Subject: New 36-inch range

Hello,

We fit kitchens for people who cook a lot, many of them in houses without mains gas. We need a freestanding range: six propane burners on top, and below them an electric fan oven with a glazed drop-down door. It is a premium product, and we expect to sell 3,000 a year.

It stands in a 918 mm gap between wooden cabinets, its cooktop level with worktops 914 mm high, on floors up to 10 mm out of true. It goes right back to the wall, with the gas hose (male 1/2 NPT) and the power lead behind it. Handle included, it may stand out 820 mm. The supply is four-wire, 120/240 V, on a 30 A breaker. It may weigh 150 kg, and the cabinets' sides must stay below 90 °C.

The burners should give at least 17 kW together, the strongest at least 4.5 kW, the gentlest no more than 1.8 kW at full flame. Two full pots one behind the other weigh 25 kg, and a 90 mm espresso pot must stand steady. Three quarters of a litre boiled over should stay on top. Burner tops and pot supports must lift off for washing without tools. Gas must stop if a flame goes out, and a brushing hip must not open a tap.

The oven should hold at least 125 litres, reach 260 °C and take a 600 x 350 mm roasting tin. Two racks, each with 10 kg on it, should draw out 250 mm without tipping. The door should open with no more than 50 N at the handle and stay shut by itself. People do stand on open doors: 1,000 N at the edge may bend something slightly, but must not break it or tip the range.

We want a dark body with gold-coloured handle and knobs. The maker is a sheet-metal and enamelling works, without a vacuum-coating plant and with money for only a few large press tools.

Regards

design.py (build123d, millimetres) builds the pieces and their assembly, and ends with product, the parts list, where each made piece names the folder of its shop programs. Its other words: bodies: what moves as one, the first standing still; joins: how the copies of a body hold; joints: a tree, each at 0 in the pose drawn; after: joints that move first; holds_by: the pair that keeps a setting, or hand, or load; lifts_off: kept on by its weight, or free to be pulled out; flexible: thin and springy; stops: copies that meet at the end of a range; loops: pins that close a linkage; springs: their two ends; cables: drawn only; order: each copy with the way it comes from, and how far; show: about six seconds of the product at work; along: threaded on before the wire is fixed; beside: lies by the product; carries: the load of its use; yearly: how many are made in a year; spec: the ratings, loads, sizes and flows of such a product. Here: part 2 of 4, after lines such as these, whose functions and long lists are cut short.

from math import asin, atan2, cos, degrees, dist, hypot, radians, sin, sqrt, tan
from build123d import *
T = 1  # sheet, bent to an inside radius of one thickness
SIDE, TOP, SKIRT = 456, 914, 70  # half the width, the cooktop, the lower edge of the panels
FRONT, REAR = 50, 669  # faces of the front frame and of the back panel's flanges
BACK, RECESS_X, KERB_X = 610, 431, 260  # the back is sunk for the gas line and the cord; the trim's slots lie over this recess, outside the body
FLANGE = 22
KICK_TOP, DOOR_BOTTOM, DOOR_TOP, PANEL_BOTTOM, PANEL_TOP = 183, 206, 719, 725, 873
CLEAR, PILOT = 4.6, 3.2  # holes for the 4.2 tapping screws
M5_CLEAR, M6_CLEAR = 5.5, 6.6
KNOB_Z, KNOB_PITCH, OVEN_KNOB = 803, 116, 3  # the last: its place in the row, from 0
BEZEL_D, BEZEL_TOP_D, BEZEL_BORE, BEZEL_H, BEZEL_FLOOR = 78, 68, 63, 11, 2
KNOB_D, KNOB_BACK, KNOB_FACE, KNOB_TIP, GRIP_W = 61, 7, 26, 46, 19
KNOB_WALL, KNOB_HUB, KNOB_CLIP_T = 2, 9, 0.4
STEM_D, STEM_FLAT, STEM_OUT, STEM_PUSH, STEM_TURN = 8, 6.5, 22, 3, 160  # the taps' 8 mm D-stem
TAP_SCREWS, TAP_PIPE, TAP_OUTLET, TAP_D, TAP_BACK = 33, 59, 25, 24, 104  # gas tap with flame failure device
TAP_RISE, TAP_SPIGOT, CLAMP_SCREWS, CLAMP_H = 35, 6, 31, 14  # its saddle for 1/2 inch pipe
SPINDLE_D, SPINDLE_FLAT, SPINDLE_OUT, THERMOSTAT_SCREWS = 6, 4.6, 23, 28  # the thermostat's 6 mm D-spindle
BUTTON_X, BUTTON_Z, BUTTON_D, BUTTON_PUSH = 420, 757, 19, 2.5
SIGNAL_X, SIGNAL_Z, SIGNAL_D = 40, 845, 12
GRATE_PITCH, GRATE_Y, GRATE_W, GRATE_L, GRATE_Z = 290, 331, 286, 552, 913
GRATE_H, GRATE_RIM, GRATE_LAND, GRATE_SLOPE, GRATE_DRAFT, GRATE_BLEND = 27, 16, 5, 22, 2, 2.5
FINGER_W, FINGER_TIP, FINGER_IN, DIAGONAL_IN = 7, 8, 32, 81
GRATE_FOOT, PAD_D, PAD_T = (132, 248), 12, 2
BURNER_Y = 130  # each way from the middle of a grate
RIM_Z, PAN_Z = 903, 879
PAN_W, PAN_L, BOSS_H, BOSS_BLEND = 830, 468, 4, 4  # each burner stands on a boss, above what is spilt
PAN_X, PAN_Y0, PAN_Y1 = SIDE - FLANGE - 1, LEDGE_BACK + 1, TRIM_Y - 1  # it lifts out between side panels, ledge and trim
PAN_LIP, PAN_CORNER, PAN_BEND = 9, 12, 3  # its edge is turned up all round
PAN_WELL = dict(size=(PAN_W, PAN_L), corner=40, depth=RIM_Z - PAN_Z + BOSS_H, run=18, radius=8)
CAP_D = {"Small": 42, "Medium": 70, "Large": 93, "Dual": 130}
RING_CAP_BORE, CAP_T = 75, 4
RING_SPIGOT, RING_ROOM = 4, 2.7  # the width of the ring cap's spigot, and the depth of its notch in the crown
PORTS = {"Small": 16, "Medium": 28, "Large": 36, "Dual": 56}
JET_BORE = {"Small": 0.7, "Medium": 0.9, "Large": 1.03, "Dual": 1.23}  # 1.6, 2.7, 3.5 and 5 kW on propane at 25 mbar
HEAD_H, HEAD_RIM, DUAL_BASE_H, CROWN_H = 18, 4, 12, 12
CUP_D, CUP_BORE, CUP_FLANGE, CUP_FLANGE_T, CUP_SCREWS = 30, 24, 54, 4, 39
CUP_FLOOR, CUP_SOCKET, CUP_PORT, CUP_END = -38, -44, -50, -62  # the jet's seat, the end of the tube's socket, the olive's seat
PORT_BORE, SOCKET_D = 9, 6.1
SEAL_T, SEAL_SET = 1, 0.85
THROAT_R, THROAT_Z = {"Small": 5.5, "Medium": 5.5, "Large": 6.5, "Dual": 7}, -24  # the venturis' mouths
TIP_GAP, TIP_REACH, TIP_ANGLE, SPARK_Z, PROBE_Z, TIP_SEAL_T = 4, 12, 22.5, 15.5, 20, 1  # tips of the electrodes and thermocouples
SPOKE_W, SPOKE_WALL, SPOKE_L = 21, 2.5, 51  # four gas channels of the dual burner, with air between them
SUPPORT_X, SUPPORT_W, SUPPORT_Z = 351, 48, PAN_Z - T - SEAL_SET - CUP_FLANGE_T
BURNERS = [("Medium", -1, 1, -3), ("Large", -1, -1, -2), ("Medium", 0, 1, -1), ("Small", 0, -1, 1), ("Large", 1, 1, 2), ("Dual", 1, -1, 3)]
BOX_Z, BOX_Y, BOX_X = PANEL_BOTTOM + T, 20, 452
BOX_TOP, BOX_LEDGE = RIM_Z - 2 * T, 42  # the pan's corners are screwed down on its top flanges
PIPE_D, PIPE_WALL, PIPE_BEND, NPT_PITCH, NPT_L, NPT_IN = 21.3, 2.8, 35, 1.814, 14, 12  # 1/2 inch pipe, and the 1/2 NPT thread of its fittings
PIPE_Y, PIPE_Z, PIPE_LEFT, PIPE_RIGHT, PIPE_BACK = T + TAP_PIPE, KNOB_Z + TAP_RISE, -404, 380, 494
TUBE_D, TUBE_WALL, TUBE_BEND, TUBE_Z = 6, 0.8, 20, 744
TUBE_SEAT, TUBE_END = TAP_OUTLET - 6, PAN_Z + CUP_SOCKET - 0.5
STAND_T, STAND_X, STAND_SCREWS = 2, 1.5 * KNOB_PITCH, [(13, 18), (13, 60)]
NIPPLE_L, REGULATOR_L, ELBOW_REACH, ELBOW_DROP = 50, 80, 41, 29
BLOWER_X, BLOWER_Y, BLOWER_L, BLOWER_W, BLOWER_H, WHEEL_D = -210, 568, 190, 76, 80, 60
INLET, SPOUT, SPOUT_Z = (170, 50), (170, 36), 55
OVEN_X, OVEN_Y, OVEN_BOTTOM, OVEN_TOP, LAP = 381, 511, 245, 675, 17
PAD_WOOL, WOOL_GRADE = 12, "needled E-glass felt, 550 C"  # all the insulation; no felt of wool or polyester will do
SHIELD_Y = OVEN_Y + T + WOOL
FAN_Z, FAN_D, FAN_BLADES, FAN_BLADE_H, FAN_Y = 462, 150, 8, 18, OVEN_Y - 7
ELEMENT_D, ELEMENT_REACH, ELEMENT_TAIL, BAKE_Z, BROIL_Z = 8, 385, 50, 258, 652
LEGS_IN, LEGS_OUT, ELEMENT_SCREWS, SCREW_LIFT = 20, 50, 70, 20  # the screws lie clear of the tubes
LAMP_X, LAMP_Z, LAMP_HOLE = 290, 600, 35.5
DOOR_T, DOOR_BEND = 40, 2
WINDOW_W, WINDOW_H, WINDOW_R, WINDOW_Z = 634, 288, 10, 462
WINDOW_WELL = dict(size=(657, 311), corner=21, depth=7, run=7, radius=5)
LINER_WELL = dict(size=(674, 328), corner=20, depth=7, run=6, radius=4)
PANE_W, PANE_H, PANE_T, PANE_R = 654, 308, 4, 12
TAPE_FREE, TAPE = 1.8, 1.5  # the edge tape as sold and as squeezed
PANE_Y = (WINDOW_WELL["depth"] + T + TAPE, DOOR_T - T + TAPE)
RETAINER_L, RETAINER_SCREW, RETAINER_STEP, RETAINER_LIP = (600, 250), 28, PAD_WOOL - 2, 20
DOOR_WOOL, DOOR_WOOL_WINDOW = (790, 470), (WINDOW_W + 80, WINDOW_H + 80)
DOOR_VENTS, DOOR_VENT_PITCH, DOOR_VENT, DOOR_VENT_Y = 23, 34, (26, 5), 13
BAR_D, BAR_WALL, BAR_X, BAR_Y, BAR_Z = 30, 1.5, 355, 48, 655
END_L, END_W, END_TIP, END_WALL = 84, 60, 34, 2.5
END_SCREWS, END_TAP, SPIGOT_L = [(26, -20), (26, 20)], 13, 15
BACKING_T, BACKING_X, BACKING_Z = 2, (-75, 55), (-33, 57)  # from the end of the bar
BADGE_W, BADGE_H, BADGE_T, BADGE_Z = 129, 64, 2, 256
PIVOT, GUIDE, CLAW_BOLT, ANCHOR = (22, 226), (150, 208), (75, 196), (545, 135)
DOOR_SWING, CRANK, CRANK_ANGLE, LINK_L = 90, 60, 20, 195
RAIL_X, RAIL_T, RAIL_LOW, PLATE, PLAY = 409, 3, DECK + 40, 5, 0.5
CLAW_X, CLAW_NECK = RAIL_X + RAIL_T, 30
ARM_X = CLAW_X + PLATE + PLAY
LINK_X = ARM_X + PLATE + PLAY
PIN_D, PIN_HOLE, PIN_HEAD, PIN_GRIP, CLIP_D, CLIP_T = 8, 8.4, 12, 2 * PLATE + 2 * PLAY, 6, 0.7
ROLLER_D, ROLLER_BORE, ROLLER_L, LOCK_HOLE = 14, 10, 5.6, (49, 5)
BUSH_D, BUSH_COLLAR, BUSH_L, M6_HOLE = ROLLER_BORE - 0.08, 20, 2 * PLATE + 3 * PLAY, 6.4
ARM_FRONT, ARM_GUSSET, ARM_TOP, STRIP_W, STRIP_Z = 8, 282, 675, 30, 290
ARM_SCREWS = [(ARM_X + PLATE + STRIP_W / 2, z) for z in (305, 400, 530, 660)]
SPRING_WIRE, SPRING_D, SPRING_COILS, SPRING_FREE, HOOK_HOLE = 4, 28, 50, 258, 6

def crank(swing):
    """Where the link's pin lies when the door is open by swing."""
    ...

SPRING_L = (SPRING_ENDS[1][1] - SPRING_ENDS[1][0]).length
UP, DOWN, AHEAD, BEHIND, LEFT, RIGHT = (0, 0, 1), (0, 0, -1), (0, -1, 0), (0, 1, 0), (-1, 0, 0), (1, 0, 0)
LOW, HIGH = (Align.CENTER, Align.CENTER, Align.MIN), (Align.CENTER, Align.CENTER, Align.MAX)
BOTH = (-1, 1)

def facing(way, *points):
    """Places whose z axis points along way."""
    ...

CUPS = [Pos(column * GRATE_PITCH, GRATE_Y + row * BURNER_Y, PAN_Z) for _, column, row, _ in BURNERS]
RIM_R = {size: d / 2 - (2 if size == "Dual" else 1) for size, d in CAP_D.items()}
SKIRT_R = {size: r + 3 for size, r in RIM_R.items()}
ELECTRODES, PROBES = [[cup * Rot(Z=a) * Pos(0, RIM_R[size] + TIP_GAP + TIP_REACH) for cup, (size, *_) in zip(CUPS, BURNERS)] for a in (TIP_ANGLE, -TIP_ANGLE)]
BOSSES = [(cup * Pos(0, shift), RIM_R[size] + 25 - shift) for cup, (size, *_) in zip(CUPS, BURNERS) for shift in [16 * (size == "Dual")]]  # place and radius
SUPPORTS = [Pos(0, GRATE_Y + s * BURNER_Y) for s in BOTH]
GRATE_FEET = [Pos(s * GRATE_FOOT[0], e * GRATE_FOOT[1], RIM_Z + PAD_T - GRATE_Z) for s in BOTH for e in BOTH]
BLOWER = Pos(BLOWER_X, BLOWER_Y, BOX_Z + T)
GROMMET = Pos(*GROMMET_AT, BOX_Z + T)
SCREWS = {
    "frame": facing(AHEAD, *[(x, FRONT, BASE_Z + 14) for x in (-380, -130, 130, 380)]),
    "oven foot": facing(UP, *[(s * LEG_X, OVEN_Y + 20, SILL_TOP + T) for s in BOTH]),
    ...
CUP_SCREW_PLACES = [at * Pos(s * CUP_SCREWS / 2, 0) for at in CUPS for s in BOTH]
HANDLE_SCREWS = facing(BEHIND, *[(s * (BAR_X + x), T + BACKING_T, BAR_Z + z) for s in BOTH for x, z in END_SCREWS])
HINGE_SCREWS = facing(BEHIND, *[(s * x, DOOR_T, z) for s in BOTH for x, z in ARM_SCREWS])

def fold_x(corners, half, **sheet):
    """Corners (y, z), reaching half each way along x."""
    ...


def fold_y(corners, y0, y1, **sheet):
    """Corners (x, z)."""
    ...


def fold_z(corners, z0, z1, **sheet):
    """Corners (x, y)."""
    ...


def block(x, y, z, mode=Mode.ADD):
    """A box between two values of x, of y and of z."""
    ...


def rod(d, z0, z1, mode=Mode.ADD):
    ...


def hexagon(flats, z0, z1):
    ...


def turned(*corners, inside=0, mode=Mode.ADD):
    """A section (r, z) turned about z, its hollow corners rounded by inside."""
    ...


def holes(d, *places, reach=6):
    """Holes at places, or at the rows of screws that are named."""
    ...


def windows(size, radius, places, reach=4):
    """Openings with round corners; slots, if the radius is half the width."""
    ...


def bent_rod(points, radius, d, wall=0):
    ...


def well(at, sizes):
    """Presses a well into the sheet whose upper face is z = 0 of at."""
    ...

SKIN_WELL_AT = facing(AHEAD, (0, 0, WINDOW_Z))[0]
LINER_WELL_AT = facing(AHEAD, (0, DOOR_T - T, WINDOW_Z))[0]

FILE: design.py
DOOR_VENT_PLACES = [Pos((k - DOOR_VENTS // 2) * DOOR_VENT_PITCH, DOOR_VENT_Y, z) for z in (DOOR_BOTTOM, DOOR_TOP) for k in range(DOOR_VENTS)]
# The door slides off its hinge arms through these gaps, once the screws in the liner are out
LINER_GAP, HINGE_GAP, HINGE_GAP_Y = (CLAW_X - 5, LINK_X + 2), (CLAW_X - 5, SIDE - 2), ARM_FRONT - 1

def make_door_skin():
    r = DOOR_BEND + T
    with BuildPart() as skin:
        fold_x([(DOOR_T - T, DOOR_TOP), (0, DOOR_TOP), (0, DOOR_BOTTOM), (DOOR_T - T, DOOR_BOTTOM)], SIDE - r, radius=DOOR_BEND)
        fold_z([(-SIDE, DOOR_T - T), (-SIDE, 0), (SIDE, 0), (SIDE, DOOR_T - T)], DOOR_BOTTOM + r, DOOR_TOP - r, radius=DOOR_BEND)
        well(SKIN_WELL_AT, WINDOW_WELL)
        windows((WINDOW_W, WINDOW_H), WINDOW_R, [SKIN_WELL_AT], 12)
        windows(DOOR_VENT, DOOR_VENT[1] / 2, DOOR_VENT_PLACES, 2)
        for s in BOTH:
            block([s * x for x in HINGE_GAP], (HINGE_GAP_Y, DOOR_T), (DOOR_BOTTOM, DOOR_BOTTOM + T), Mode.SUBTRACT)
        holes(CLEAR, "door top", "door bottom")
        holes(M6_CLEAR, *HANDLE_SCREWS)
    return skin.part


def make_door_liner():
    low, high, x = DOOR_BOTTOM + T, DOOR_TOP - T, SIDE - 1.5
    with BuildPart() as liner:
        fold_x([(DOOR_T - 19, low), (DOOR_T, low), (DOOR_T, high), (DOOR_T - 19, high)], 400, radius=DOOR_BEND)
        block((-x, x), (DOOR_T - T, DOOR_T), (low + 3, high - 3))
        well(LINER_WELL_AT, LINER_WELL)
        windows((WINDOW_W, WINDOW_H), WINDOW_R, [LINER_WELL_AT], 12)
        for s in BOTH:
            block([s * x for x in LINER_GAP], (DOOR_T - T, DOOR_T), (low, ARM_GUSSET + 2), Mode.SUBTRACT)
        holes(PILOT, "door top", "door bottom")
        holes(CLEAR, "retainers")
        holes(M5_CLEAR, *HINGE_SCREWS)
    return liner.part


def retainer(length):
    """Clamps the inner pane in the liner's well and the wool on the liner, and carries the outer pane against the skin."""
    y, edge = PANE_Y[0] + PANE_T + TAPE, (PANE_H - WINDOW_H) / 2 + TAPE - 0.5
    lip, foot = DOOR_T - T - RETAINER_STEP, RETAINER_SCREW + 9
    with BuildPart() as rail:
        fold_x([(y - 7, edge), (y, edge), (y, 0), (DOOR_T - T, 0), (DOOR_T - T, foot), (lip, foot), (lip, foot + RETAINER_LIP)], length / 2)
        holes(PILOT, *facing(BEHIND, *[(s * length * 0.4, DOOR_T, RETAINER_SCREW) for s in BOTH]))
        windows((40, 6), 3, [Pos(x, (y + DOOR_T) / 2) for x in range(50 - length // 2, length // 2 - 49, 50)])  # air rises between the panes
    return rail.part


def make_long_retainer():
    return retainer(RETAINER_L[0])


def make_short_retainer():
    return retainer(RETAINER_L[1])


def make_pane():
    with BuildPart() as pane:
        with BuildSketch():
            RectangleRounded(PANE_W, PANE_H, PANE_R)
        extrude(amount=-PANE_T)
    return pane.part


def make_pane_tape():
    with BuildPart() as tape:
        with BuildSketch(Plane.XY.offset(TAPE_FREE)):
            RectangleRounded(PANE_W + 2 * TAPE, PANE_H + 2 * TAPE, PANE_R + TAPE)
            RectangleRounded(WINDOW_W + 1, WINDOW_H + 1, WINDOW_R, mode=Mode.SUBTRACT)
        extrude(amount=-PANE_T - 2 * TAPE_FREE)
        add(make_pane(), mode=Mode.SUBTRACT)
    return tape.part


def make_door_wool():
    with BuildPart() as wool:
        with BuildSketch():
            Rectangle(*DOOR_WOOL)
            Rectangle(*DOOR_WOOL_WINDOW, mode=Mode.SUBTRACT)
        extrude(amount=PAD_WOOL)
    return wool.part


def make_badge():
    with BuildPart() as badge:
        with BuildSketch():
            RectangleRounded(BADGE_W, BADGE_H, 6)
        extrude(amount=BADGE_T)
    return badge.part


def make_handle_plate():
    """Backs the skin behind a handle end."""
    with BuildPart() as plate:
        block(BACKING_X, BACKING_Z, (-BACKING_T / 2, BACKING_T / 2))
        fillet(plate.edges().filter_by(Axis.Z), 5)
        holes(M6_CLEAR, *[Pos(*at) for at in END_SCREWS])
    return plate.part


def make_handle_bar():
    with BuildPart() as bar:
        rod(BAR_D, -BAR_X, BAR_X)
        rod(BAR_D - 2 * BAR_WALL, -BAR_X, BAR_X, Mode.SUBTRACT)
    return bar.part


def handle_wedge(wall=0):
    """The handle end's outside, or with wall the room in it."""
    lean = atan2(END_W / 2, BAR_Y) - asin(BAR_D / 2 / hypot(END_W / 2, BAR_Y))
    rake = atan2(END_L - END_TIP, BAR_Y + BAR_D / 2)
    r, half = BAR_D / 2 - wall, END_W / 2 - wall / cos(lean)
    nose = (r * cos(lean), BAR_Y + r * sin(lean))
    with BuildPart() as wedge:
        with BuildSketch(Plane.YZ):
            with BuildLine():
                Polyline((-nose[0], nose[1]), (-half, 0), (half, 0), nose)
                ThreePointArc(nose, (0, BAR_Y + r), (-nose[0], nose[1]))
            make_face()
        extrude(amount=END_L, dir=RIGHT)
        split(bisect_by=Plane((END_L - wall / cos(rake), 0, 0), z_dir=(-cos(rake), 0, -sin(rake))))
        if wall:
            split(bisect_by=Plane((wall, 0, 0), z_dir=(1, 0, -tan(radians(1)))))
        fillet(wedge.edges().filter_by_position(Axis.Z, 1, 100).filter_by_position(Axis.X, -1 if wall else END_TIP - 1, 100).filter_by(lambda e: abs((e % 0.5).X) < 0.9), 1)
    return wedge.part

def handle_end_casting():
    bore = BAR_D / 2 - BAR_WALL - 0.2
    with BuildPart() as bosses:
        with Locations(*END_SCREWS):
            Cone(5, 6, BAR_Y + BAR_D / 2, align=LOW)
        add(handle_wedge(END_WALL / 2), mode=Mode.INTERSECT)
    with BuildPart() as cores:
        with Locations(*END_SCREWS):
            Cone(2.25, 1.5, BAR_Y, align=LOW)
        add(handle_wedge(END_WALL), mode=Mode.INTERSECT)
    with BuildPart() as end:
        add(handle_wedge())
        add(handle_wedge(END_WALL), mode=Mode.SUBTRACT)
        add(bosses.part)
        add(cores.part, mode=Mode.SUBTRACT)
        with Locations(*facing(LEFT, (0, 0, BAR_Y))):  # the spigot in the bar
            Cone(bore, bore - 0.15, SPIGOT_L, align=LOW)
            Cone(bore - 3, bore - 2.4, SPIGOT_L, align=LOW, mode=Mode.SUBTRACT)
        fillet(end.edges().filter_by_position(Axis.X, -1, 1).filter_by(lambda edge: edge.is_closed), 0.3)
    return end.part


def make_handle_end():
    with BuildPart() as end:
        add(handle_end_casting())
        holes(6, *[Pos(*at) for at in END_SCREWS], reach=END_TAP)  # tapped M6
        holes(5, *[Pos(*at) for at in END_SCREWS], reach=END_TAP + 2)
    return end.part


# ---- Hinges: the link runs on a greased roller, and the end of its slot stops the door
def make_hinge_claw():
    (y, z), gy = PIVOT, GUIDE[0]
    with BuildPart() as claw:
        with BuildSketch() as outline:
            with BuildLine():
                Polyline((y, z - 11), (FRONT - 4, z - 11), (FRONT + 10, CLAW_BOLT[1] - 10), (gy + 13, CLAW_BOLT[1] - 10), (gy + 13, z + 11), (FRONT + 14, z + 11), (FRONT - 2, z - 11 + CLAW_NECK), (y, z + 11))
                CenterArc(PIVOT, 11, 90, 180)
            make_face()
            fillet(outline.vertices().filter_by_position(Axis.X, y + 1, gy + 20), 5)
        extrude(amount=PLATE)
        holes(PIN_HOLE, Pos(*PIVOT))
        holes(M6_HOLE, Pos(*GUIDE), Pos(*CLAW_BOLT))
    return claw.part

def make_right_hinge_arm():
    y, z, (pin_y, pin_z) = DOOR_T - T, PIVOT[1], crank(0)
    with BuildPart() as arm:
        with BuildSketch(Plane.YZ.offset(ARM_X)):
            with Locations(((PIVOT[0] + pin_y) / 2, (z + pin_z) / 2)):
                SlotCenterToCenter(CRANK, 24, rotation=CRANK_ANGLE)
            Polygon((PIVOT[0], z - 12), (y, z), (pin_y + 3, pin_z + 10), (y, ARM_GUSSET), (y, ARM_TOP), (ARM_FRONT, ARM_TOP), (ARM_FRONT, z - 12), align=None)
        extrude(amount=PLATE, dir=RIGHT)
        holes(PIN_HOLE, *facing(RIGHT, (ARM_X, *PIVOT), (ARM_X, *crank(0))))
    return arm.part


def make_left_hinge_arm():
    return mirror(make_right_hinge_arm(), Plane.YZ)


def make_hinge_strip():
    """Welded along an arm, it takes the screws through the liner."""
    with BuildPart() as strip:
        block((-STRIP_W / 2, STRIP_W / 2), (-PLATE, 0), (STRIP_Z, ARM_TOP))
        holes(5, *facing(BEHIND, *[(0, 0, z) for _, z in ARM_SCREWS]))  # tapped M5
    return strip.part


def make_hinge_link():
    near, far = dist(crank(0), GUIDE) - 3, dist(crank(DOOR_SWING), GUIDE)
    with BuildPart() as link:
        with BuildSketch():
            SlotCenterPoint((near / 2, 0), (0, 0), 22)
            SlotCenterPoint(((near + far + 6) / 2, 0), (near, 0), ROLLER_D + 14)
            SlotCenterPoint((LINK_L - 10, 0), (LINK_L, 0), 16)
            SlotCenterPoint(((near + far - PLAY / 2) / 2, 0), (near, 0), ROLLER_D + PLAY, mode=Mode.SUBTRACT)
        extrude(amount=PLATE / 2, both=True)
        holes(PIN_HOLE, Pos())
        holes(HOOK_HOLE, Pos(LINK_L, 0))
        holes(LOCK_HOLE[1], Pos(LOCK_HOLE[0], 0))  # a pin in here bears on the front frame, and holds the hinge open while the door is off
    return link.part


def make_hinge_pin():
    with BuildPart() as pin:
        rod(PIN_HEAD, 0, 2)
        rod(PIN_D, -PIN_GRIP - 2.5, 0)
        turned((CLIP_D / 2, -PIN_GRIP), (PIN_D, -PIN_GRIP), (PIN_D, -PIN_GRIP - 0.8), (CLIP_D / 2, -PIN_GRIP - 0.8), mode=Mode.SUBTRACT)
        chamfer(pin.edges().group_by(Axis.Z)[0], 0.4)
    return pin.part


def make_guide_bush():
    with BuildPart() as bush:
        rod(BUSH_COLLAR, 0, PLATE + PLAY)
        rod(BUSH_D, 0, BUSH_L)
        rod(M6_HOLE, 0, BUSH_L, Mode.SUBTRACT)
    return bush.part


def make_guide_roller():
    return washer(ROLLER_BORE, ROLLER_D, ROLLER_L)


def make_door_spring():
    with BuildPart() as spring:
        rod(SPRING_D, 0, SPRING_L)
        rod(SPRING_D - 2 * SPRING_WIRE, 0, SPRING_L, Mode.SUBTRACT)
    return spring.part


# ---- Cooktop
def make_burner_box():
    x, z, front, rear = SIDE - FLANGE, BOX_TOP, FRONT + 2 * T, REAR - T
    with BuildPart() as box:
        fold_z([(x, front), (BOX_X, front), (BOX_X, rear), (x, rear)], BOX_Z + 2 * T, z - 2 * T)  # the walls hand the grates' load to the corners
        mirror(about=Plane.YZ)
        fold_y([(BOX_LEDGE - BOX_X, z), (-BOX_X, z), (-BOX_X, BOX_Z), (BOX_X, BOX_Z), (BOX_X, z), (BOX_X - BOX_LEDGE, z)], front + 2 * T, rear - 2 * T)
        windows((PAN_W + 18, PAN_L + 32), 5, [Pos(0, GRATE_Y, z)])  # room for the pan's well
        block((-RECESS_X - 2, RECESS_X + 2), (BACK - 4, REAR), (BOX_Z, z), Mode.SUBTRACT)
        fold_x([(BOX_Y, BOX_Z), (BACK, BOX_Z), (BACK, BOX_Z + 24)], 390)
        windows(INLET, 5, [BLOWER])
        holes(30, GROMMET)
        holes(CLEAR, "box", "panel")
        holes(PILOT, "module", "blower", "stands", "supports", "pan", "box rear", "side front", "side rear", "trim")
    return box.part


def make_burner_support():
    x, y, low, z = SUPPORT_X, SUPPORT_W / 2, BOX_Z + T, SUPPORT_Z
    cups = [Pos(k * GRATE_PITCH, 0, z) for k in (-1, 0, 1)]
    with BuildPart() as support:
        fold_y([(-x - FLANGE, low), (-x, low), (-x, z - T), (x, z - T), (x, low), (x + FLANGE, low)], 2 * T - y, y - 2 * T)
        fold_x([(y, z - 15), (y, z), (-y, z), (-y, z - 15)], x - 2 * T)
        holes(CUP_D + 1.6, *cups)
        windows((CUP_SCREWS + 11, 11), 5.5, cups)  # a cup's two bosses lie in here, and keep it from turning
        holes(CLEAR, *[SUPPORTS[0].inverse() * at for at in SCREWS["supports"][:4]])
    return support.part


def pan_tray(inset):
    """All that lies in the pan's turned-up edge, from inset inside its outer face."""
    with BuildPart() as tray:
        with BuildSketch(Plane.XY.offset(RIM_Z - T + inset)), Locations((0, (PAN_Y0 + PAN_Y1) / 2)):
            RectangleRounded(2 * (PAN_X - inset), PAN_Y1 - PAN_Y0 - 2 * inset, PAN_CORNER - inset)
        extrude(amount=40)
        fillet(tray.edges().group_by(Axis.Z)[0], PAN_BEND + T - inset)
    return tray.part


def boss_form(r, under=0):
    """All that lies under a boss of the pan, from under below its upper face."""
    edge, foot, z = r - under * tan(radians(22.5)), r + BOSS_H + 2.5, -BOSS_H - under
    with BuildPart() as form:
        with BuildSketch(Plane.XZ) as section:
            Polygon((0, -BOSS_H - 3), (foot, -BOSS_H - 3), (foot, z), (edge + BOSS_H, z), (edge, -under), (0, -under), align=None)
            fillet(section.vertices().sort_by_distance((edge, -under))[0], BOSS_BLEND + T - under)
            fillet(section.vertices().sort_by_distance((edge + BOSS_H, z))[0], BOSS_BLEND + under)
        revolve(axis=Axis.Z)
    return form.part


def make_pan():
    with BuildPart() as pan:
        add(pan_tray(0))
        add(pan_tray(T), mode=Mode.SUBTRACT)
        split(bisect_by=Plane.XY.offset(RIM_Z + PAN_LIP), keep=Keep.BOTTOM)
        well(Pos(0, GRATE_Y, RIM_Z), PAN_WELL)
        add([at * boss_form(r) for at, r in BOSSES])
        add([at * boss_form(r, T) for at, r in BOSSES], mode=Mode.SUBTRACT)
        holes(CUP_D + 1, *CUPS)
        holes(4.5, *CUP_SCREW_PLACES)
        holes(M6_CLEAR, *ELECTRODES, *PROBES)
        holes(CLEAR, "pan")
    return pan.part


def fingers(filled=False):
    """The sixteen fingers of a grate; filled leaves them as deep at the tip as at the root."""
    x, y, slant = GRATE_W / 2, GRATE_L / 2, DIAGONAL_IN / sqrt(2)
    lines = [((0, y - 0.2), (0, BURNER_Y + FINGER_IN)), ((0, 0), (0, BURNER_Y - FINGER_IN))]
    for s in BOTH:
        lines += [((s * (x - 0.2), BURNER_Y), (s * FINGER_IN, BURNER_Y)), ((s * (x - 3.5), y - 3.5), (s * slant, BURNER_Y + slant)), ((s * (x - 3.5), 5), (s * slant, BURNER_Y - slant))]
    foot, bars = FINGER_W / 2 + GRATE_H * tan(radians(GRATE_DRAFT)), []
    for root, tip in lines:
        length, back = dist(root, tip), 1.5 * (root != (0, 0))
        with BuildPart() as bar:
            with BuildSketch(Plane.YZ):
                Polygon((-foot, 0), (foot, 0), (FINGER_W / 2, GRATE_H), (-FINGER_W / 2, GRATE_H), align=None)
            extrude(amount=length + 1, dir=RIGHT)
            with BuildSketch(Plane.XZ):
                Polygon((0, 0), (length + 1 if filled else GRATE_SLOPE + 16, 0), (length, GRATE_H - FINGER_TIP), (length - 1, GRATE_H), (back, GRATE_H), align=None)
            extrude(amount=FINGER_W, both=True, mode=Mode.INTERSECT)
            fillet([e for e in bar.edges().group_by(Axis.Z)[-1] if e.center().X > 0.1], 1.5)
        bars.append(Pos(*root) * Rot(Z=degrees(atan2(tip[1] - root[1], tip[0] - root[0]))) * bar.part)
    return bars + [Rot(Z=180) * bar for bar in bars]


def make_grate():
    y = GRATE_L / 2
    with BuildPart() as grate:
        with BuildSketch():
            RectangleRounded(GRATE_W, GRATE_L, 4)
        extrude(amount=GRATE_RIM, taper=GRATE_DRAFT)
        for e in BOTH:  # a funnel round each burner
            for z, edge, middle, corner in ((0, GRATE_SLOPE + 0.3, 9.3, 18), (4, GRATE_SLOPE, 9, 18), (GRATE_RIM, GRATE_LAND, 3, 18)):
                with BuildSketch(Plane.XY.offset(z)):
                    with Locations((0, e * (y - edge + middle) / 2)):
                        RectangleRounded(GRATE_W - 2 * edge, y - edge - middle, corner)
            loft(ruled=True, mode=Mode.SUBTRACT)
        add(fingers())
        fillet(grate.edges(Select.NEW).filter_by_position(Axis.Z, 1, GRATE_RIM - 1), GRATE_BLEND)
        with Locations(*GRATE_FEET):
            Cone(PAD_D / 2, PAD_D / 2 + 1, GRATE_Z - RIM_Z - PAD_T, align=LOW)
        fillet(grate.edges().filter_by_position(Axis.Z, -1, 1).filter_by(lambda edge: edge.is_closed), GRATE_BLEND)
    return grate.part


def make_grate_pad():
    with BuildPart() as pad:
        rod(PAD_D, -PAD_T, 0)
    return pad.part


def cup_casting():
    r, bore, top = CUP_D / 2, CUP_BORE / 2, -T - SEAL_SET
    with BuildPart() as cup:
        turned((0, CUP_FLOOR), (bore - 1.5, CUP_FLOOR), (bore + 0.1, 3), (r - 1, 3), (r - 0.1, 0.5), (r, top), (CUP_FLANGE / 2, top), (CUP_FLANGE / 2 - 0.2, top - CUP_FLANGE_T), (r, top - CUP_FLANGE_T),
               (r - 1.5, CUP_FLOOR - 2.5), (7.6, CUP_FLOOR - 2.5), (7.2, CUP_END), (0, CUP_END), inside=0.6)
        with GridLocations(CUP_SCREWS, 0, 2, 1), Locations((0, 0, top - 1)):
            Cone(4.8, 5.2, 7, align=HIGH)
    return cup.part


def make_burner_cup():
    with BuildPart() as cup:
        add(cup_casting())
        holes(4, *[Pos(s * CUP_SCREWS / 2, 0) for s in BOTH], reach=12)  # tapped M4
        holes(12, *facing(AHEAD, (0, 0, CUP_FLOOR + 9)), reach=CUP_D)  # primary air
        rod(6, CUP_SOCKET, CUP_FLOOR, Mode.SUBTRACT)  # tapped M6 x 0.75 for the jet
        turned((0, CUP_END), (PORT_BORE / 2, CUP_END), (PORT_BORE / 2, CUP_PORT), (SOCKET_D / 2, CUP_PORT + (PORT_BORE - SOCKET_D) / 2), (SOCKET_D / 2, CUP_SOCKET), (0, CUP_SOCKET),
               mode=Mode.SUBTRACT)  # the port, a 90 degree seat for the olive, and the tube's socket
        rod(10, CUP_END, CUP_PORT - 2, Mode.SUBTRACT)  # tapped M10 x 1 for the tube nut
    return cup.part


def make_burner_seal():
    with BuildPart() as seal:
        with BuildSketch():
            Circle(CUP_FLANGE / 2)
            Circle(CUP_D / 2 + 0.6, mode=Mode.SUBTRACT)
            with GridLocations(CUP_SCREWS, 0, 2, 1):
                Circle(2.1, mode=Mode.SUBTRACT)
        extrude(amount=SEAL_T)
    return seal.part


def venturi(size, deck):
    """Its section, down the outside and up the inside."""
    r = THROAT_R[size]
    return (CUP_BORE / 2 - 0.4, -2), (r + 2.5, THROAT_Z), (r, THROAT_Z), (r + 2.5, deck)


def burner_head(size):
    r, foot, deck = RIM_R[size], SKIRT_R[size], HEAD_H - 6
    with BuildPart() as port:
        with BuildSketch(Plane.YZ.offset(r - HEAD_RIM - 1)):
            Polygon((-0.8, deck + 1.5), (0.8, deck + 1.5), (1.1, HEAD_H), (-1.1, HEAD_H), align=None)
        extrude(amount=HEAD_RIM + 2.5, dir=RIGHT)
    with BuildPart() as head:
        turned(*venturi(size, deck), (r - HEAD_RIM - 0.4, deck), (r - HEAD_RIM, HEAD_H), (r, HEAD_H), (r + 0.3, deck + 1), (foot - 2.2, deck - 0.5), (foot - 0.2, 5), (foot, 0),
               (foot - 2.5, 0), (foot - 2.8, 4), (foot - 4.6, deck - 2.5), (CUP_BORE / 2, deck - 2.5), inside=0.6)
        with PolarLocations(0, PORTS[size]):
            add(port.part, mode=Mode.SUBTRACT)
    return head.part


def screw_notches():
    """Where a small skirt passes over the cup's screws, which key its ports to the tips"""
    with BuildPart() as notches:
        with BuildSketch(Plane.YZ.offset(CUP_SCREWS / 2)) as section:
            Polygon((-4.7, -1), (4.7, -1), (4.4, 3.6), (-4.4, 3.6), align=None)
            fillet(section.vertices().group_by(Axis.Y)[-1], 0.8)
        extrude(amount=6, dir=RIGHT)
        mirror(about=Plane.YZ)
    return notches.part


def make_small_head():
    with BuildPart() as head:
        add(burner_head("Small"))
        add(screw_notches(), mode=Mode.SUBTRACT)
    return head.part


def make_medium_head():
    return burner_head("Medium")


def make_large_head():
    return burner_head("Large")


DUAL_DECK, DUAL_UNDER = 6.5, 4  # the floor of the dual burner's channels, and their underside


def drafted(outline, top, floor):
    """A shape that narrows from its outline at top, and is round at its floor."""
    with BuildPart() as shape:
        extrude(Pos(Z=top) * outline, floor - top, taper=3)
        fillet(shape.edges().group_by(Axis.Z)[0], 1)
    return shape.part


def dual_cross(wall):
    """Four channels round a chamber, from wall inside their outline."""
    with BuildSketch() as cross:
        Circle(RIM_R["Small"] + 1 - wall)
        for angle in (0, 90):
            SlotCenterToCenter(2 * SPOKE_L, SPOKE_W - 2 * wall, rotation=angle)
        fillet([v for v in cross.vertices() if v.center().length < SPOKE_L], 2)
    return cross.sketch


def make_dual_base():
    """One jet and one venturi feed both rings of flame"""
    foot = SKIRT_R["Small"]
    with BuildPart() as base:
        extrude(Pos(Z=DUAL_UNDER) * dual_cross(-0.3), DUAL_BASE_H - DUAL_UNDER, taper=2)
        rod(CUP_BORE - 2, DUAL_UNDER, DUAL_BASE_H, Mode.SUBTRACT)
        turned(*venturi("Dual", DUAL_DECK), (foot - 3, DUAL_DECK), (foot, DUAL_UNDER), (foot - 0.2, 0), (foot - 2.5, 0), (foot - 2.8, DUAL_UNDER), (CUP_BORE / 2 - 0.2, DUAL_UNDER), inside=0.6)
        add([drafted(dual_cross(SPOKE_WALL), DUAL_BASE_H, DUAL_DECK), screw_notches()], mode=Mode.SUBTRACT)
    return base.part


CROWN_FEED_D, CROWN_FLOOR, PORT_D, AIR_D, CARRY_D, TUNNEL_W = 11, 4.8, 2.5, 11, 1.5, 6
CROWN_COLLARS = [Rot(Z=a) * Pos(SPOKE_L, 0) for a in (90, 180, 270)]  # they key the crown to the base's channels
CROWN_FEEDS = [Location(), *CROWN_COLLARS]
CROWN_AIR = [Rot(Z=45 + 90 * k + s * 13) * Pos(30, 0) for k in range(4) for s in BOTH]  # the inner ring breathes and drains between the channels
CARRY_HOLES = [Pos(24 + 3.25 * k, 0) for k in range(11)]  # over the fourth channel: small flames lead the fire through a tunnel to the inner ring
CROWN_PORTS = [Rot(Z=a) * Pos(RIM_R[size], 0, CROWN_H - 3) * Rot(Y=lean)
               for size, lean, angles in (("Small", 72, range(0, 360, 30)), ("Dual", 90, [360 * (k + 0.5) / PORTS["Dual"] for k in range(1, PORTS["Dual"] - 1)])) for a in angles]


def crown_forging():
    r, middle, inner = RIM_R["Dual"], RING_CAP_BORE / 2 + 1 + HEAD_RIM, RIM_R["Small"]
    notch = r - HEAD_RIM - RING_SPIGOT - 2
    with BuildSketch() as chamber:  # the outer ring's gas
        Circle(r - HEAD_RIM)
        Circle(middle, mode=Mode.SUBTRACT)
        Rectangle(r, TUNNEL_W + 6, align=(Align.MIN, Align.CENTER), mode=Mode.SUBTRACT)
        fillet(chamber.vertices().filter_by_position(Axis.X, 0, r), 2)
    with BuildSketch() as trough:  # open to the air, and by a tunnel to the outer ports
        Circle(middle - HEAD_RIM)
        Rectangle(r + 5, TUNNEL_W, align=(Align.MIN, Align.CENTER))
        fillet(trough.vertices().filter_by_position(Axis.X, 0, r), 2)
    with BuildPart() as crown:
        turned((0, 0), (r + 0.6, 0), (r, CROWN_H), (0, CROWN_H))
        add([drafted(hollow.sketch, CROWN_H, CROWN_FLOOR) for hollow in (chamber, trough)], mode=Mode.SUBTRACT)
        turned((notch - 0.4, CROWN_H), (notch + 0.4, CROWN_H - RING_ROOM), (r - HEAD_RIM - 0.4, CROWN_H - RING_ROOM), (r - HEAD_RIM + 0.4, CROWN_H), mode=Mode.SUBTRACT)  # room for the ring cap's spigot
        turned((0, 1), (0, CROWN_FLOOR), (inner - HEAD_RIM - 0.4, CROWN_FLOOR), (inner - HEAD_RIM, CROWN_H), (inner, CROWN_H), (inner + 0.4, CROWN_FLOOR), (inner + 3, CROWN_FLOOR), (inner + 3, 1), inside=1)
        with Locations(*CROWN_COLLARS):
            Cone(SPOKE_W / 2 - SPOKE_WALL - 0.6, SPOKE_W / 2 - SPOKE_WALL - 0.4, 1.5, align=HIGH)
    return crown.part


def make_dual_crown():
    with BuildPart() as crown:
        add(crown_forging())
        holes(CROWN_FEED_D, *CROWN_FEEDS)
        holes(AIR_D, *CROWN_AIR)
        holes(CARRY_D, *CARRY_HOLES)
        holes(PORT_D, *CROWN_PORTS, reach=5.5)
    return crown.part


def burner_cap(size):
    r, spigot = CAP_D[size] / 2, RIM_R[size] - HEAD_RIM - 0.8
    with BuildPart() as cap:
        turned((0, -1.5), (spigot - 0.5, -1.5), (spigot, 0), (r, 0), (r - 0.2, CAP_T), (0, CAP_T))
        fillet(cap.edges().group_by(Axis.Z)[-1].filter_by(GeomType.CIRCLE), 2)
    return cap.part


def make_small_cap():
    return burner_cap("Small")


def make_medium_cap():
    return burner_cap("Medium")


def make_large_cap():
    return burner_cap("Large")


def make_ring_cap():
    r, bore = CAP_D["Dual"] / 2, RING_CAP_BORE / 2
    outer = RIM_R["Dual"] - HEAD_RIM - 0.8
    inner = outer - RING_SPIGOT
    with BuildPart() as cap:
        turned((inner + 0.5, -1.5), (outer - 0.5, -1.5), (outer, 0), (r, 0), (r - 0.2, CAP_T), (bore + 0.2, CAP_T), (bore, 0), (inner, 0))
        fillet(cap.edges().group_by(Axis.Z)[-1].filter_by(GeomType.CIRCLE), 2)
    return cap.part

# ---- Gas train and controls
MANIFOLD = [(PIPE_RIGHT, PIPE_Y, PIPE_Z), (PIPE_LEFT, PIPE_Y, PIPE_Z), (PIPE_LEFT, PIPE_BACK, PIPE_Z)]
TAP_SEATS = facing(DOWN, *[(knob * KNOB_PITCH, PIPE_Y, PIPE_Z - PIPE_D / 2) for *_, knob in BURNERS])


def make_manifold():
    with BuildPart() as manifold:  # a cap and a threaded nipple are welded on its ends
        bent_rod(MANIFOLD, PIPE_BEND, PIPE_D, PIPE_WALL)
        holes(TAP_SPIGOT + 0.2, *TAP_SEATS)
    return manifold.part


def make_manifold_stand():
    high, toe = PIPE_Z - BOX_Z - T, STAND_SCREWS[1][1] + 10
    with BuildPart() as stand:
        fold_y([(0, 12), (0, 0), (24, 0)], -16, toe, t=STAND_T)
        with BuildSketch(Plane.YZ):
            Polygon((-16, 12), (toe, 12), (16, high - 4), (-16, high - 4), align=None)
            with Locations((0, high)):
                Circle(PIPE_D / 2, mode=Mode.SUBTRACT)
        extrude(amount=STAND_T, dir=RIGHT)
        holes(CLEAR, *[Pos(*at) for at in STAND_SCREWS])
    return stand.part


def tube_run(burner):
    _, column, row, knob = BURNERS[burner]
    return Vector(column * GRATE_PITCH - knob * KNOB_PITCH, GRATE_Y + row * BURNER_Y - PIPE_Y)


def tube_way(burner):
    run = tube_run(burner).length
    return [(0, 0, KNOB_Z - TUBE_SEAT), (0, 0, TUBE_Z), (run, 0, TUBE_Z), (run, 0, TUBE_END)]

def burner_tube(burner):
    with BuildPart() as tube:
        bent_rod(tube_way(burner), TUBE_BEND, TUBE_D, TUBE_WALL)
    return tube.part


def make_rear_side_tube():
    return burner_tube(0)


def make_front_side_tube():
    return burner_tube(1)


def make_rear_middle_tube():
    return burner_tube(2)


def make_front_middle_tube():
    return burner_tube(3)


TUBES = [Pos(knob * KNOB_PITCH, PIPE_Y) * Rot(Z=degrees(atan2(tube_run(k).Y, tube_run(k).X))) for k, (*_, knob) in enumerate(BURNERS)]


def make_bezel():
    r, top, bore = BEZEL_D / 2, BEZEL_TOP_D / 2, BEZEL_BORE / 2
    with BuildPart() as bezel:
        turned((6.2, 0), (bore + 1.8, 0), (bore + 2.1, 5.5), (r - 2.3, 2), (r - 2.1, 0), (r, 0), (r - 0.1, 3), (top, BEZEL_H), (bore + 0.3, BEZEL_H), (bore, BEZEL_FLOOR), (6.3, BEZEL_FLOOR), inside=0.5)
        slot = (4.5, 4.5 + (TAP_SCREWS - THERMOSTAT_SCREWS) / 2)  # takes the screws of a tap or of the thermostat
        windows(slot, slot[0] / 2, [Pos(0, s * (TAP_SCREWS + THERMOSTAT_SCREWS) / 4) for s in BOTH])
    return bezel.part


def knob_body(wall=0):
    """The knob's outside, or with wall the room in it: a drum with a grip across it."""
    r, face, tip, half = KNOB_D / 2 - wall, KNOB_FACE - wall, KNOB_TIP - wall, GRIP_W / 2 - wall
    with BuildPart() as body:
        turned((0, KNOB_BACK), (r, KNOB_BACK), (r - 1, tip), (0, tip))
        with BuildSketch(Plane.XZ) as section:
            Polygon((-r - 1, 0), (r + 1, 0), (r + 1, face - 2), (half + 1, face + 1), (half, tip), (-half, tip), (-half - 1, face + 1), (-r - 1, face - 2), align=None)
            fillet(section.vertices().filter_by_position(Axis.Y, face, tip), 1)
        extrude(amount=KNOB_D, both=True, mode=Mode.INTERSECT)
        fillet(body.faces().filter_by(GeomType.CONE).edges().filter_by_position(Axis.Z, face - 3, tip), 0.6)
    return body.part


def knob_casting():
    with BuildPart() as knob:
        add(knob_body())
        add(knob_body(KNOB_WALL), mode=Mode.SUBTRACT)
        turned((2.7, KNOB_HUB), (5.6, KNOB_HUB), (6.1, KNOB_TIP - 1), (0, KNOB_TIP - 1), (0, KNOB_TIP - 4), (2, KNOB_TIP - 4), inside=0.5)
    return knob.part


def d_section(more, d=STEM_D, flat=STEM_FLAT):
    """The section of a D-stem, larger by more all round."""
    with BuildSketch() as section:
        Circle(d / 2 + more)
        with Locations((flat + more, 0)):
            Rectangle(d, 2 * d, mode=Mode.SUBTRACT)
    return section.face()


def stem_seat():
    """The broached hole that holds the spring clip."""
    return d_section(KNOB_CLIP_T - 0.01)


def make_knob():
    with BuildPart() as knob:
        add(knob_casting())
        extrude(Pos(Z=KNOB_HUB) * stem_seat(), STEM_OUT - T - KNOB_HUB, dir=UP, mode=Mode.SUBTRACT)
    return knob.part


# ---- Bought units. The faces of the buttons and the indicator are seen
def tabs(*points, length=8):
    """Push-on terminals that end at points, each reaching back toward z = 0."""
    for x, y, z in points:
        block((x - 3.1, x + 3.1), (y - 0.4, y + 0.4), (z, z - length * z / abs(z)))


TAP_AXIS = facing(RIGHT, (0, TAP_RISE, -TAP_PIPE))[0]  # the manifold's, seen from the tap
TAP_INLET = facing(BEHIND, (0, 0, -TAP_PIPE))[0]
SEAL_FLOOR = TAP_RISE - PIPE_D / 2 - 1.5


def make_tap_body():
    with BuildPart() as body:
        with BuildSketch():
            SlotOverall(TAP_SCREWS + 10, 10, rotation=90)
        extrude(amount=-4)
        rod(TAP_D, -TAP_PIPE - 15, 0)
        rod(18, 7 - TAP_BACK, 0)  # the flame failure device, with M8 x 1 for the thermocouple
        rod(13, -TAP_BACK, 0)
        rod(8, -TAP_BACK, 7 - TAP_BACK, Mode.SUBTRACT)
        block((-9, 9), (8, TAP_RISE - 3), (-TAP_PIPE - 21, 21 - TAP_PIPE))
        holes(PIPE_D, TAP_AXIS, reach=10)
        with Locations(TAP_INLET):  # gas comes in by a spigot in the saddle, and leaves at -y by M10 x 1
            rod(13, SEAL_FLOOR, TAP_RISE, Mode.SUBTRACT)
            rod(TAP_SPIGOT, 0, TAP_RISE - 7)
            rod(13, 9 - TAP_OUTLET, 0)
            rod(10, -TAP_OUTLET, 0)
            rod(4, -TAP_OUTLET, TAP_RISE, Mode.SUBTRACT)
            rod(TUBE_D, -TAP_OUTLET, -TUBE_SEAT, Mode.SUBTRACT)
        rod(12.1, -TAP_PIPE - 6, -4, Mode.SUBTRACT)
        rod(STEM_D + 0.2, -4, 0, Mode.SUBTRACT)
        holes(4, *[Pos(0, s * TAP_SCREWS / 2) for s in BOTH])
        holes(4, *[TAP_INLET * Pos(0, s * CLAMP_SCREWS / 2, TAP_RISE) for s in BOTH], reach=15)
    return body.part


def make_tap_seal():
    with BuildPart() as seal:
        add(TAP_INLET * Pos(Z=SEAL_FLOOR) * washer(TAP_SPIGOT, 11, 4))
        holes(PIPE_D - 0.6, TAP_AXIS, reach=10)
    return seal.part


def make_tap_clamp():
    with BuildPart() as clamp:
        block((-7, 7), (TAP_RISE, TAP_RISE + CLAMP_H), (-TAP_PIPE - 21, 21 - TAP_PIPE))
        holes(PIPE_D, TAP_AXIS, reach=10)
        holes(4.5, *[TAP_INLET * Pos(0, s * CLAMP_SCREWS / 2, TAP_RISE) for s in BOTH], reach=CLAMP_H)
    return clamp.part


def make_tap_plug():
    with BuildPart() as plug:
        rod(12, -TAP_PIPE - 6, -4)
        rod(STEM_D + 0.1, -8.5 - STEM_PUSH, -4, Mode.SUBTRACT)
        holes(3, *facing(RIGHT, (0, 0, -TAP_PIPE)), reach=8)  # across the pipes when shut; the bypass for the low flame is left out
    return plug.part


def d_stem(d, flat, out):
    with BuildPart() as stem:
        rod(d, -8, out)
        chamfer(stem.edges().group_by(Axis.Z)[-1], 0.5)
        block((flat - d / 2, d), (-d, d), (out - 12, out), Mode.SUBTRACT)
    return stem.part


def knob_clip(d, flat):
    with BuildPart() as clip:  # a slit sleeve that springs shut on the stem
        extrude(d_section(KNOB_CLIP_T), 11, dir=UP)
        extrude(d_section(-0.02, d, flat), 11, dir=UP, mode=Mode.SUBTRACT)
        block((-STEM_D, 0), (-0.4, 0.4), (0, 11), Mode.SUBTRACT)
    return clip.part


SWITCH_TABS = [(-TAP_D / 2 - 3.7, s * 8, -22) for s in BOTH]


def make_ignition_switch():
    with BuildPart() as switch:
        block((-TAP_D / 2 - 6.9, -TAP_D / 2), (-9.9, 9.9), (-16.1, -5.9))
        for x, y, z in SWITCH_TABS:
            block((x - 1.4, x + 1.4), (y - 0.25, y + 0.25), (z, z + 6))
    return switch.part


THERMOSTAT_TABS = [*[(x, -10, -68) for x in (-15, -5, 5, 15)], *[(x, 8, -68) for x in (-10, 10)]]  # indicator, line 1, bake, broil; line 2 in and out


def make_thermostat():
    with BuildPart() as body:
        block((-12, 12), (-22, 22), (-5, 0))
        block((-22, 22), (-17, 17), (-60, -9))
        rod(20, -9, -5)
        tabs(*THERMOSTAT_TABS)
        rod(SPINDLE_D + 0.2, -8.2, 0, Mode.SUBTRACT)
        holes(4, *[Pos(0, s * THERMOSTAT_SCREWS / 2) for s in BOTH])
    return body.part


BULB_L, BULB_AXIS = 65, facing(RIGHT, (0, 0, 8))[0]


def make_bulb():
    with BuildPart() as bulb, Locations(BULB_AXIS):
        Cylinder(2.5, BULB_L)
    return bulb.part


def make_bulb_clip():
    with BuildPart() as clip:
        block((-7, 7), (-19, 0), (0, T))
        block((-7, 7), (-3.2, 3.2), (0, 10))
        holes(5, BULB_AXIS, reach=8)
        holes(CLEAR, Pos(0, -12))
    return clip.part


BUTTON_TABS = [(s * 4, 0, -37) for s in BOTH]


def make_button_body():
    with BuildPart() as body:
        turned((0, -30), (8.5, -30), (8.5, -16), (BUTTON_D / 2, -16), (BUTTON_D / 2, 0), (11, 0), (11, 0.8), (9, 2), (7.35, 2), (7.35, -1 - BUTTON_PUSH), (0, -1 - BUTTON_PUSH))
        tabs(*BUTTON_TABS)
    return body.part


def make_button():
    with BuildPart() as button:
        rod(14.5, -1, 2.3)
        chamfer(button.edges().group_by(Axis.Z)[-1], 0.4)
    return button.part


SIGNAL_TABS = [(0, s * 3, -38) for s in BOTH]


def make_indicator():
    with BuildPart() as bezel:
        turned((0, -32), (SIGNAL_D / 2, -32), (SIGNAL_D / 2, 0), (7, 0), (7, 1), (6, 2), (4, 2), (4, 0), (0, 0))
        tabs(*SIGNAL_TABS)
    return bezel.part


def make_indicator_lens():
    with BuildPart() as lens:
        rod(8, 0, 3.5)
        fillet(lens.edges().group_by(Axis.Z)[-1], 1.5)
    return lens.part


def jet(size):
    bore = JET_BORE[size] / 2
    with BuildPart() as nozzle:
        rod(6, -4.5, 0)
        hexagon(7, 0, 2.5)
        turned((0, 2.5), (3.1, 2.5), (2.1, 3.5), (0, 3.5))
        turned((0, -4.5), (1.5, -4.5), (1.5, 1), (bore, 2), (bore, 3.5), (0, 3.5), mode=Mode.SUBTRACT)
    return nozzle.part


def make_union_nut():
    with BuildPart() as nut:  # with its olive, which bears on the tap's end at z = 0
        hexagon(13, -5, 7)
        rod(10, 0, 7, Mode.SUBTRACT)
        rod(TUBE_D, -5, 0, Mode.SUBTRACT)
    return nut.part


def make_tube_nut():
    with BuildPart() as nut:  # with its olive, which bears in the port's cone above z = 0
        turned((0, -3), (4.25, -3), (4.25, 0.25), (3.3, 1.2), (0, 1.2))
        rod(10, -14, -3)
        hexagon(12, -20, -14)
        rod(TUBE_D, -20, 2, Mode.SUBTRACT)
    return nut.part


def make_pipe_cap():
    with BuildPart() as cap:
        rod(27, -10, 4)
        rod(PIPE_D, -10, 0, Mode.SUBTRACT)
    return cap.part


def make_inlet_nipple():
    with BuildPart() as nipple:  # sold with its tapered 1/2 NPT at z = 0
        rod(PIPE_D, -NIPPLE_L, 0)
        rod(PIPE_D - 2 * PIPE_WALL, -NIPPLE_L, 0, Mode.SUBTRACT)
    return nipple.part


def make_inlet_elbow():
    with BuildPart() as elbow:  # 1/2 NPT male and female; the mouth looks down the recess
        rod(PIPE_D, 0, ELBOW_REACH)
        with Locations(*facing(BEHIND, (0, 0, ELBOW_REACH))):
            rod(28, -13, ELBOW_DROP)
            rod(15, -8, ELBOW_DROP, Mode.SUBTRACT)
            rod(PIPE_D, ELBOW_DROP - NPT_L, ELBOW_DROP, Mode.SUBTRACT)
        rod(12, 0, ELBOW_REACH, Mode.SUBTRACT)
    return elbow.part


def make_regulator():
    z0, z1 = -NPT_IN, REGULATOR_L - NPT_IN
    with BuildPart() as regulator:  # 1/2 NPT female at both ends
        hexagon(28, z0, z1)
        with Locations(*facing(RIGHT, (0, 0, (z0 + z1) / 2))):
            rod(46, 8, 26)
            rod(16, 26, 44)
        rod(12, z0, z1, Mode.SUBTRACT)
        rod(PIPE_D, z0, 0, Mode.SUBTRACT)
        rod(PIPE_D, z1 - NPT_IN, z1, Mode.SUBTRACT)
    return regulator.part


def electrode(spark_z):
    with BuildPart() as part:
        hexagon(10, TIP_SEAL_T, 4)
        rod(6, -10, 4)
        rod(4, -20, spark_z - 0.5)
        rod(2.4, -29, -20)
        bent_rod([(0, 0, spark_z - 1.5), (0, 0, spark_z + 3), (0, -TIP_REACH, spark_z)], 1.5, 1.2)  # the wire is bent over to the height of the ports
    return part.part


def make_thermocouple():
    with BuildPart() as probe:
        hexagon(10, TIP_SEAL_T, 4)
        rod(6, -10, 4)
        rod(4, -20, 8)
        bent_rod([(0, 0, 7), (0, 0, PROBE_Z), (0, -TIP_REACH, PROBE_Z)], 6, 3)
    return probe.part


MODULE_OUTLETS = [(0, 14 * k - 35, 38) for k in range(6)]
MODULE_TABS = [(14, s * 30, 38) for s in BOTH]


def make_spark_module():
    with BuildPart() as module:
        block((-20, 20), (-46, 46), (0, 30))
        block((-8, 8), (-64, 64), (0, 2))
        tabs(*MODULE_OUTLETS, *MODULE_TABS)
        holes(CLEAR, Pos(0, -56), Pos(0, 56))
    return module.part


def element(loops, legs, lift):
    """Sheathed heaters on one flange at y = 0. Each loop lists the corners of its right half."""
    with BuildPart() as heater:
        block((-ELEMENT_SCREWS - 9, ELEMENT_SCREWS + 9), (-T, 0), (-lift / 2, 1.4 * lift))
        for x, corners in zip(legs, loops):
            half = [(x, ELEMENT_TAIL - 8), *corners]
            bent_rod([(a, b, 0) for a, b in half] + [(-a, b, 0) for a, b in half[::-1]], 20, ELEMENT_D)
            for s in BOTH:
                block((s * x - 3.1, s * x + 3.1), (ELEMENT_TAIL - 9, ELEMENT_TAIL), (-0.4, 0.4))
        holes(CLEAR, *facing(AHEAD, *[(s * ELEMENT_SCREWS, 0, lift) for s in BOTH]))
    return heater.part


def serpentine(near, far, wide):
    return [(LEGS_IN, -near), (wide, -near), (wide, -far), (wide * 0.65, -far), (wide * 0.65, -near - 50), (wide * 0.25, -near - 50), (wide * 0.25, -far)]


def make_bake_element():
    with BuildPart() as heater:
        add(element([serpentine(50, ELEMENT_REACH, 310)], [LEGS_IN], SCREW_LIFT))
        for s in BOTH:  # feet
            block((s * 255 - 5, s * 255 + 5), (-ELEMENT_REACH - 1, 1 - ELEMENT_REACH), (OVEN_BOTTOM - BAKE_Z, 0))
    return heater.part


def make_top_element():
    y, roof = -ELEMENT_REACH, OVEN_TOP - BROIL_Z
    with BuildPart() as heater:
        add(element([serpentine(75, ELEMENT_REACH - 40, 270), [(LEGS_OUT, -40), (320, -40), (320, y)]], [LEGS_IN, LEGS_OUT], -SCREW_LIFT))
        for at in (y, y + 40):  # the hanger
            block((-8, 8), (at - 0.5, at + 0.5), (0, roof))
        block((-8, 8), (y, y + 40), (roof - T, roof))
        holes(CLEAR, Pos(0, y + 15, roof))
    return heater.part


MOTOR_TABS = [(s * 9, -36, -62) for s in BOTH]


def make_fan_motor():
    with BuildPart() as motor:
        block((-50, 50), (-8, 8), (-2, 0))
        rod(20, -46, 0)
        block((-30.5, 30.5), (-42, 22), (-36, -16))
        block((-17, 17), (-53, -19), (-54, -5))
        tabs(*MOTOR_TABS)
        rod(8.1, -42, 0, Mode.SUBTRACT)
        holes(CLEAR, Pos(-42, 0), Pos(42, 0))
    return motor.part


SHOULDER = SHIELD_Y + T - FAN_Y


def make_fan_shaft():
    with BuildPart() as shaft:
        rod(8, -41.8, SHOULDER)
        rod(6, SHOULDER, SHOULDER + 9)
        block((-4, 4), (2.5, 4), (SHOULDER, SHOULDER + 9), Mode.SUBTRACT)
    return shaft.part


def make_impeller_nut():
    with BuildPart() as flanged:
        rod(14, 0, 1.2)
        hexagon(10, 0, 6)
        rod(6, 0, 6, Mode.SUBTRACT)
    return flanged.part


LAMP_TABS = [(-6, 0, -60), (6, 0, -60), (0, -10, -60)]  # the last is the earth


def make_lamp_holder():
    r = LAMP_HOLE / 2
    with BuildPart() as holder:
        turned((0, -52), (14, -52), (14, -26), (r - 0.2, -26), (r - 0.2, 0), (23, 0), (23, 1), (0, 1))
        for s in BOTH:  # springs that snap behind the wall
            with BuildSketch(Plane.XZ):
                Polygon((s * (r - 1), -T), (s * (r + 0.6), -T), (s * (r - 1), -14), align=None)
            extrude(amount=2, both=True)
        tabs(*LAMP_TABS)
    return holder.part


def make_lamp_glass():
    with BuildPart() as glass:
        rod(34, 1, 22)
        fillet(glass.edges().group_by(Axis.Z)[-1], 6)
        rod(42, 1, 5)
        rod(27, 1, 17, Mode.SUBTRACT)
    return glass.part


LIMITER_TABS = [(s * 14, e * 10, 38) for e in BOTH for s in BOTH]  # line 1 in and out, line 2 in and out


def make_limiter():
    with BuildPart() as limiter:
        block((-36, 36), (-7, 7), (0, T))
        block((-22, 22), (-17, 17), (0, 30))
        rod(6, 30, 40)  # the reset button, behind the terminal cover
        tabs(*LIMITER_TABS)
        holes(CLEAR, Pos(-29, 0), Pos(29, 0))
    return limiter.part


DISC_TABS = [(s * 5, 0, 20) for s in BOTH]


def make_blower_switch():
    with BuildPart() as switch:
        block((-25, 25), (-7, 7), (0, T))
        rod(18, 0, 12)
        tabs(*DISC_TABS)
        holes(CLEAR, Pos(-18, 0), Pos(18, 0))
    return switch.part


BLOWER_TABS = [(BLOWER_L / 2 + 28, s * 9, BLOWER_H) for s in BOTH]
WHEEL = facing(RIGHT, (0, 0, BLOWER_H / 2))[0]


def make_blower():
    x, y, spout = BLOWER_L / 2, BLOWER_W / 2, BACK + 8 - BLOWER_Y
    with BuildPart() as blower:  # air comes in from below, and leaves by the spout
        block((-x, x), (-y, y), (0, BLOWER_H))
        block((-x, x), (-y - 16, 0), (0, T))
        block((-SPOUT[0] / 2, SPOUT[0] / 2), (0, spout), (SPOUT_Z - SPOUT[1] / 2, SPOUT_Z + SPOUT[1] / 2))
        block((x, x + 44), (-30, 30), (10, BLOWER_H - 8))  # the motor
        tabs(*BLOWER_TABS)
        block((T - x, x - T), (T - y, y - T), (T, BLOWER_H - T), Mode.SUBTRACT)
        block((T - SPOUT[0] / 2, SPOUT[0] / 2 - T), (0, spout), (SPOUT_Z - SPOUT[1] / 2 + T, SPOUT_Z + SPOUT[1] / 2 - T), Mode.SUBTRACT)
        windows(INLET, 5, [Pos()])
        holes(6.1, WHEEL * Pos(Z=20), reach=x + 20)
        holes(CLEAR, *[BLOWER.inverse() * at for at in SCREWS["blower"]])
    return blower.part
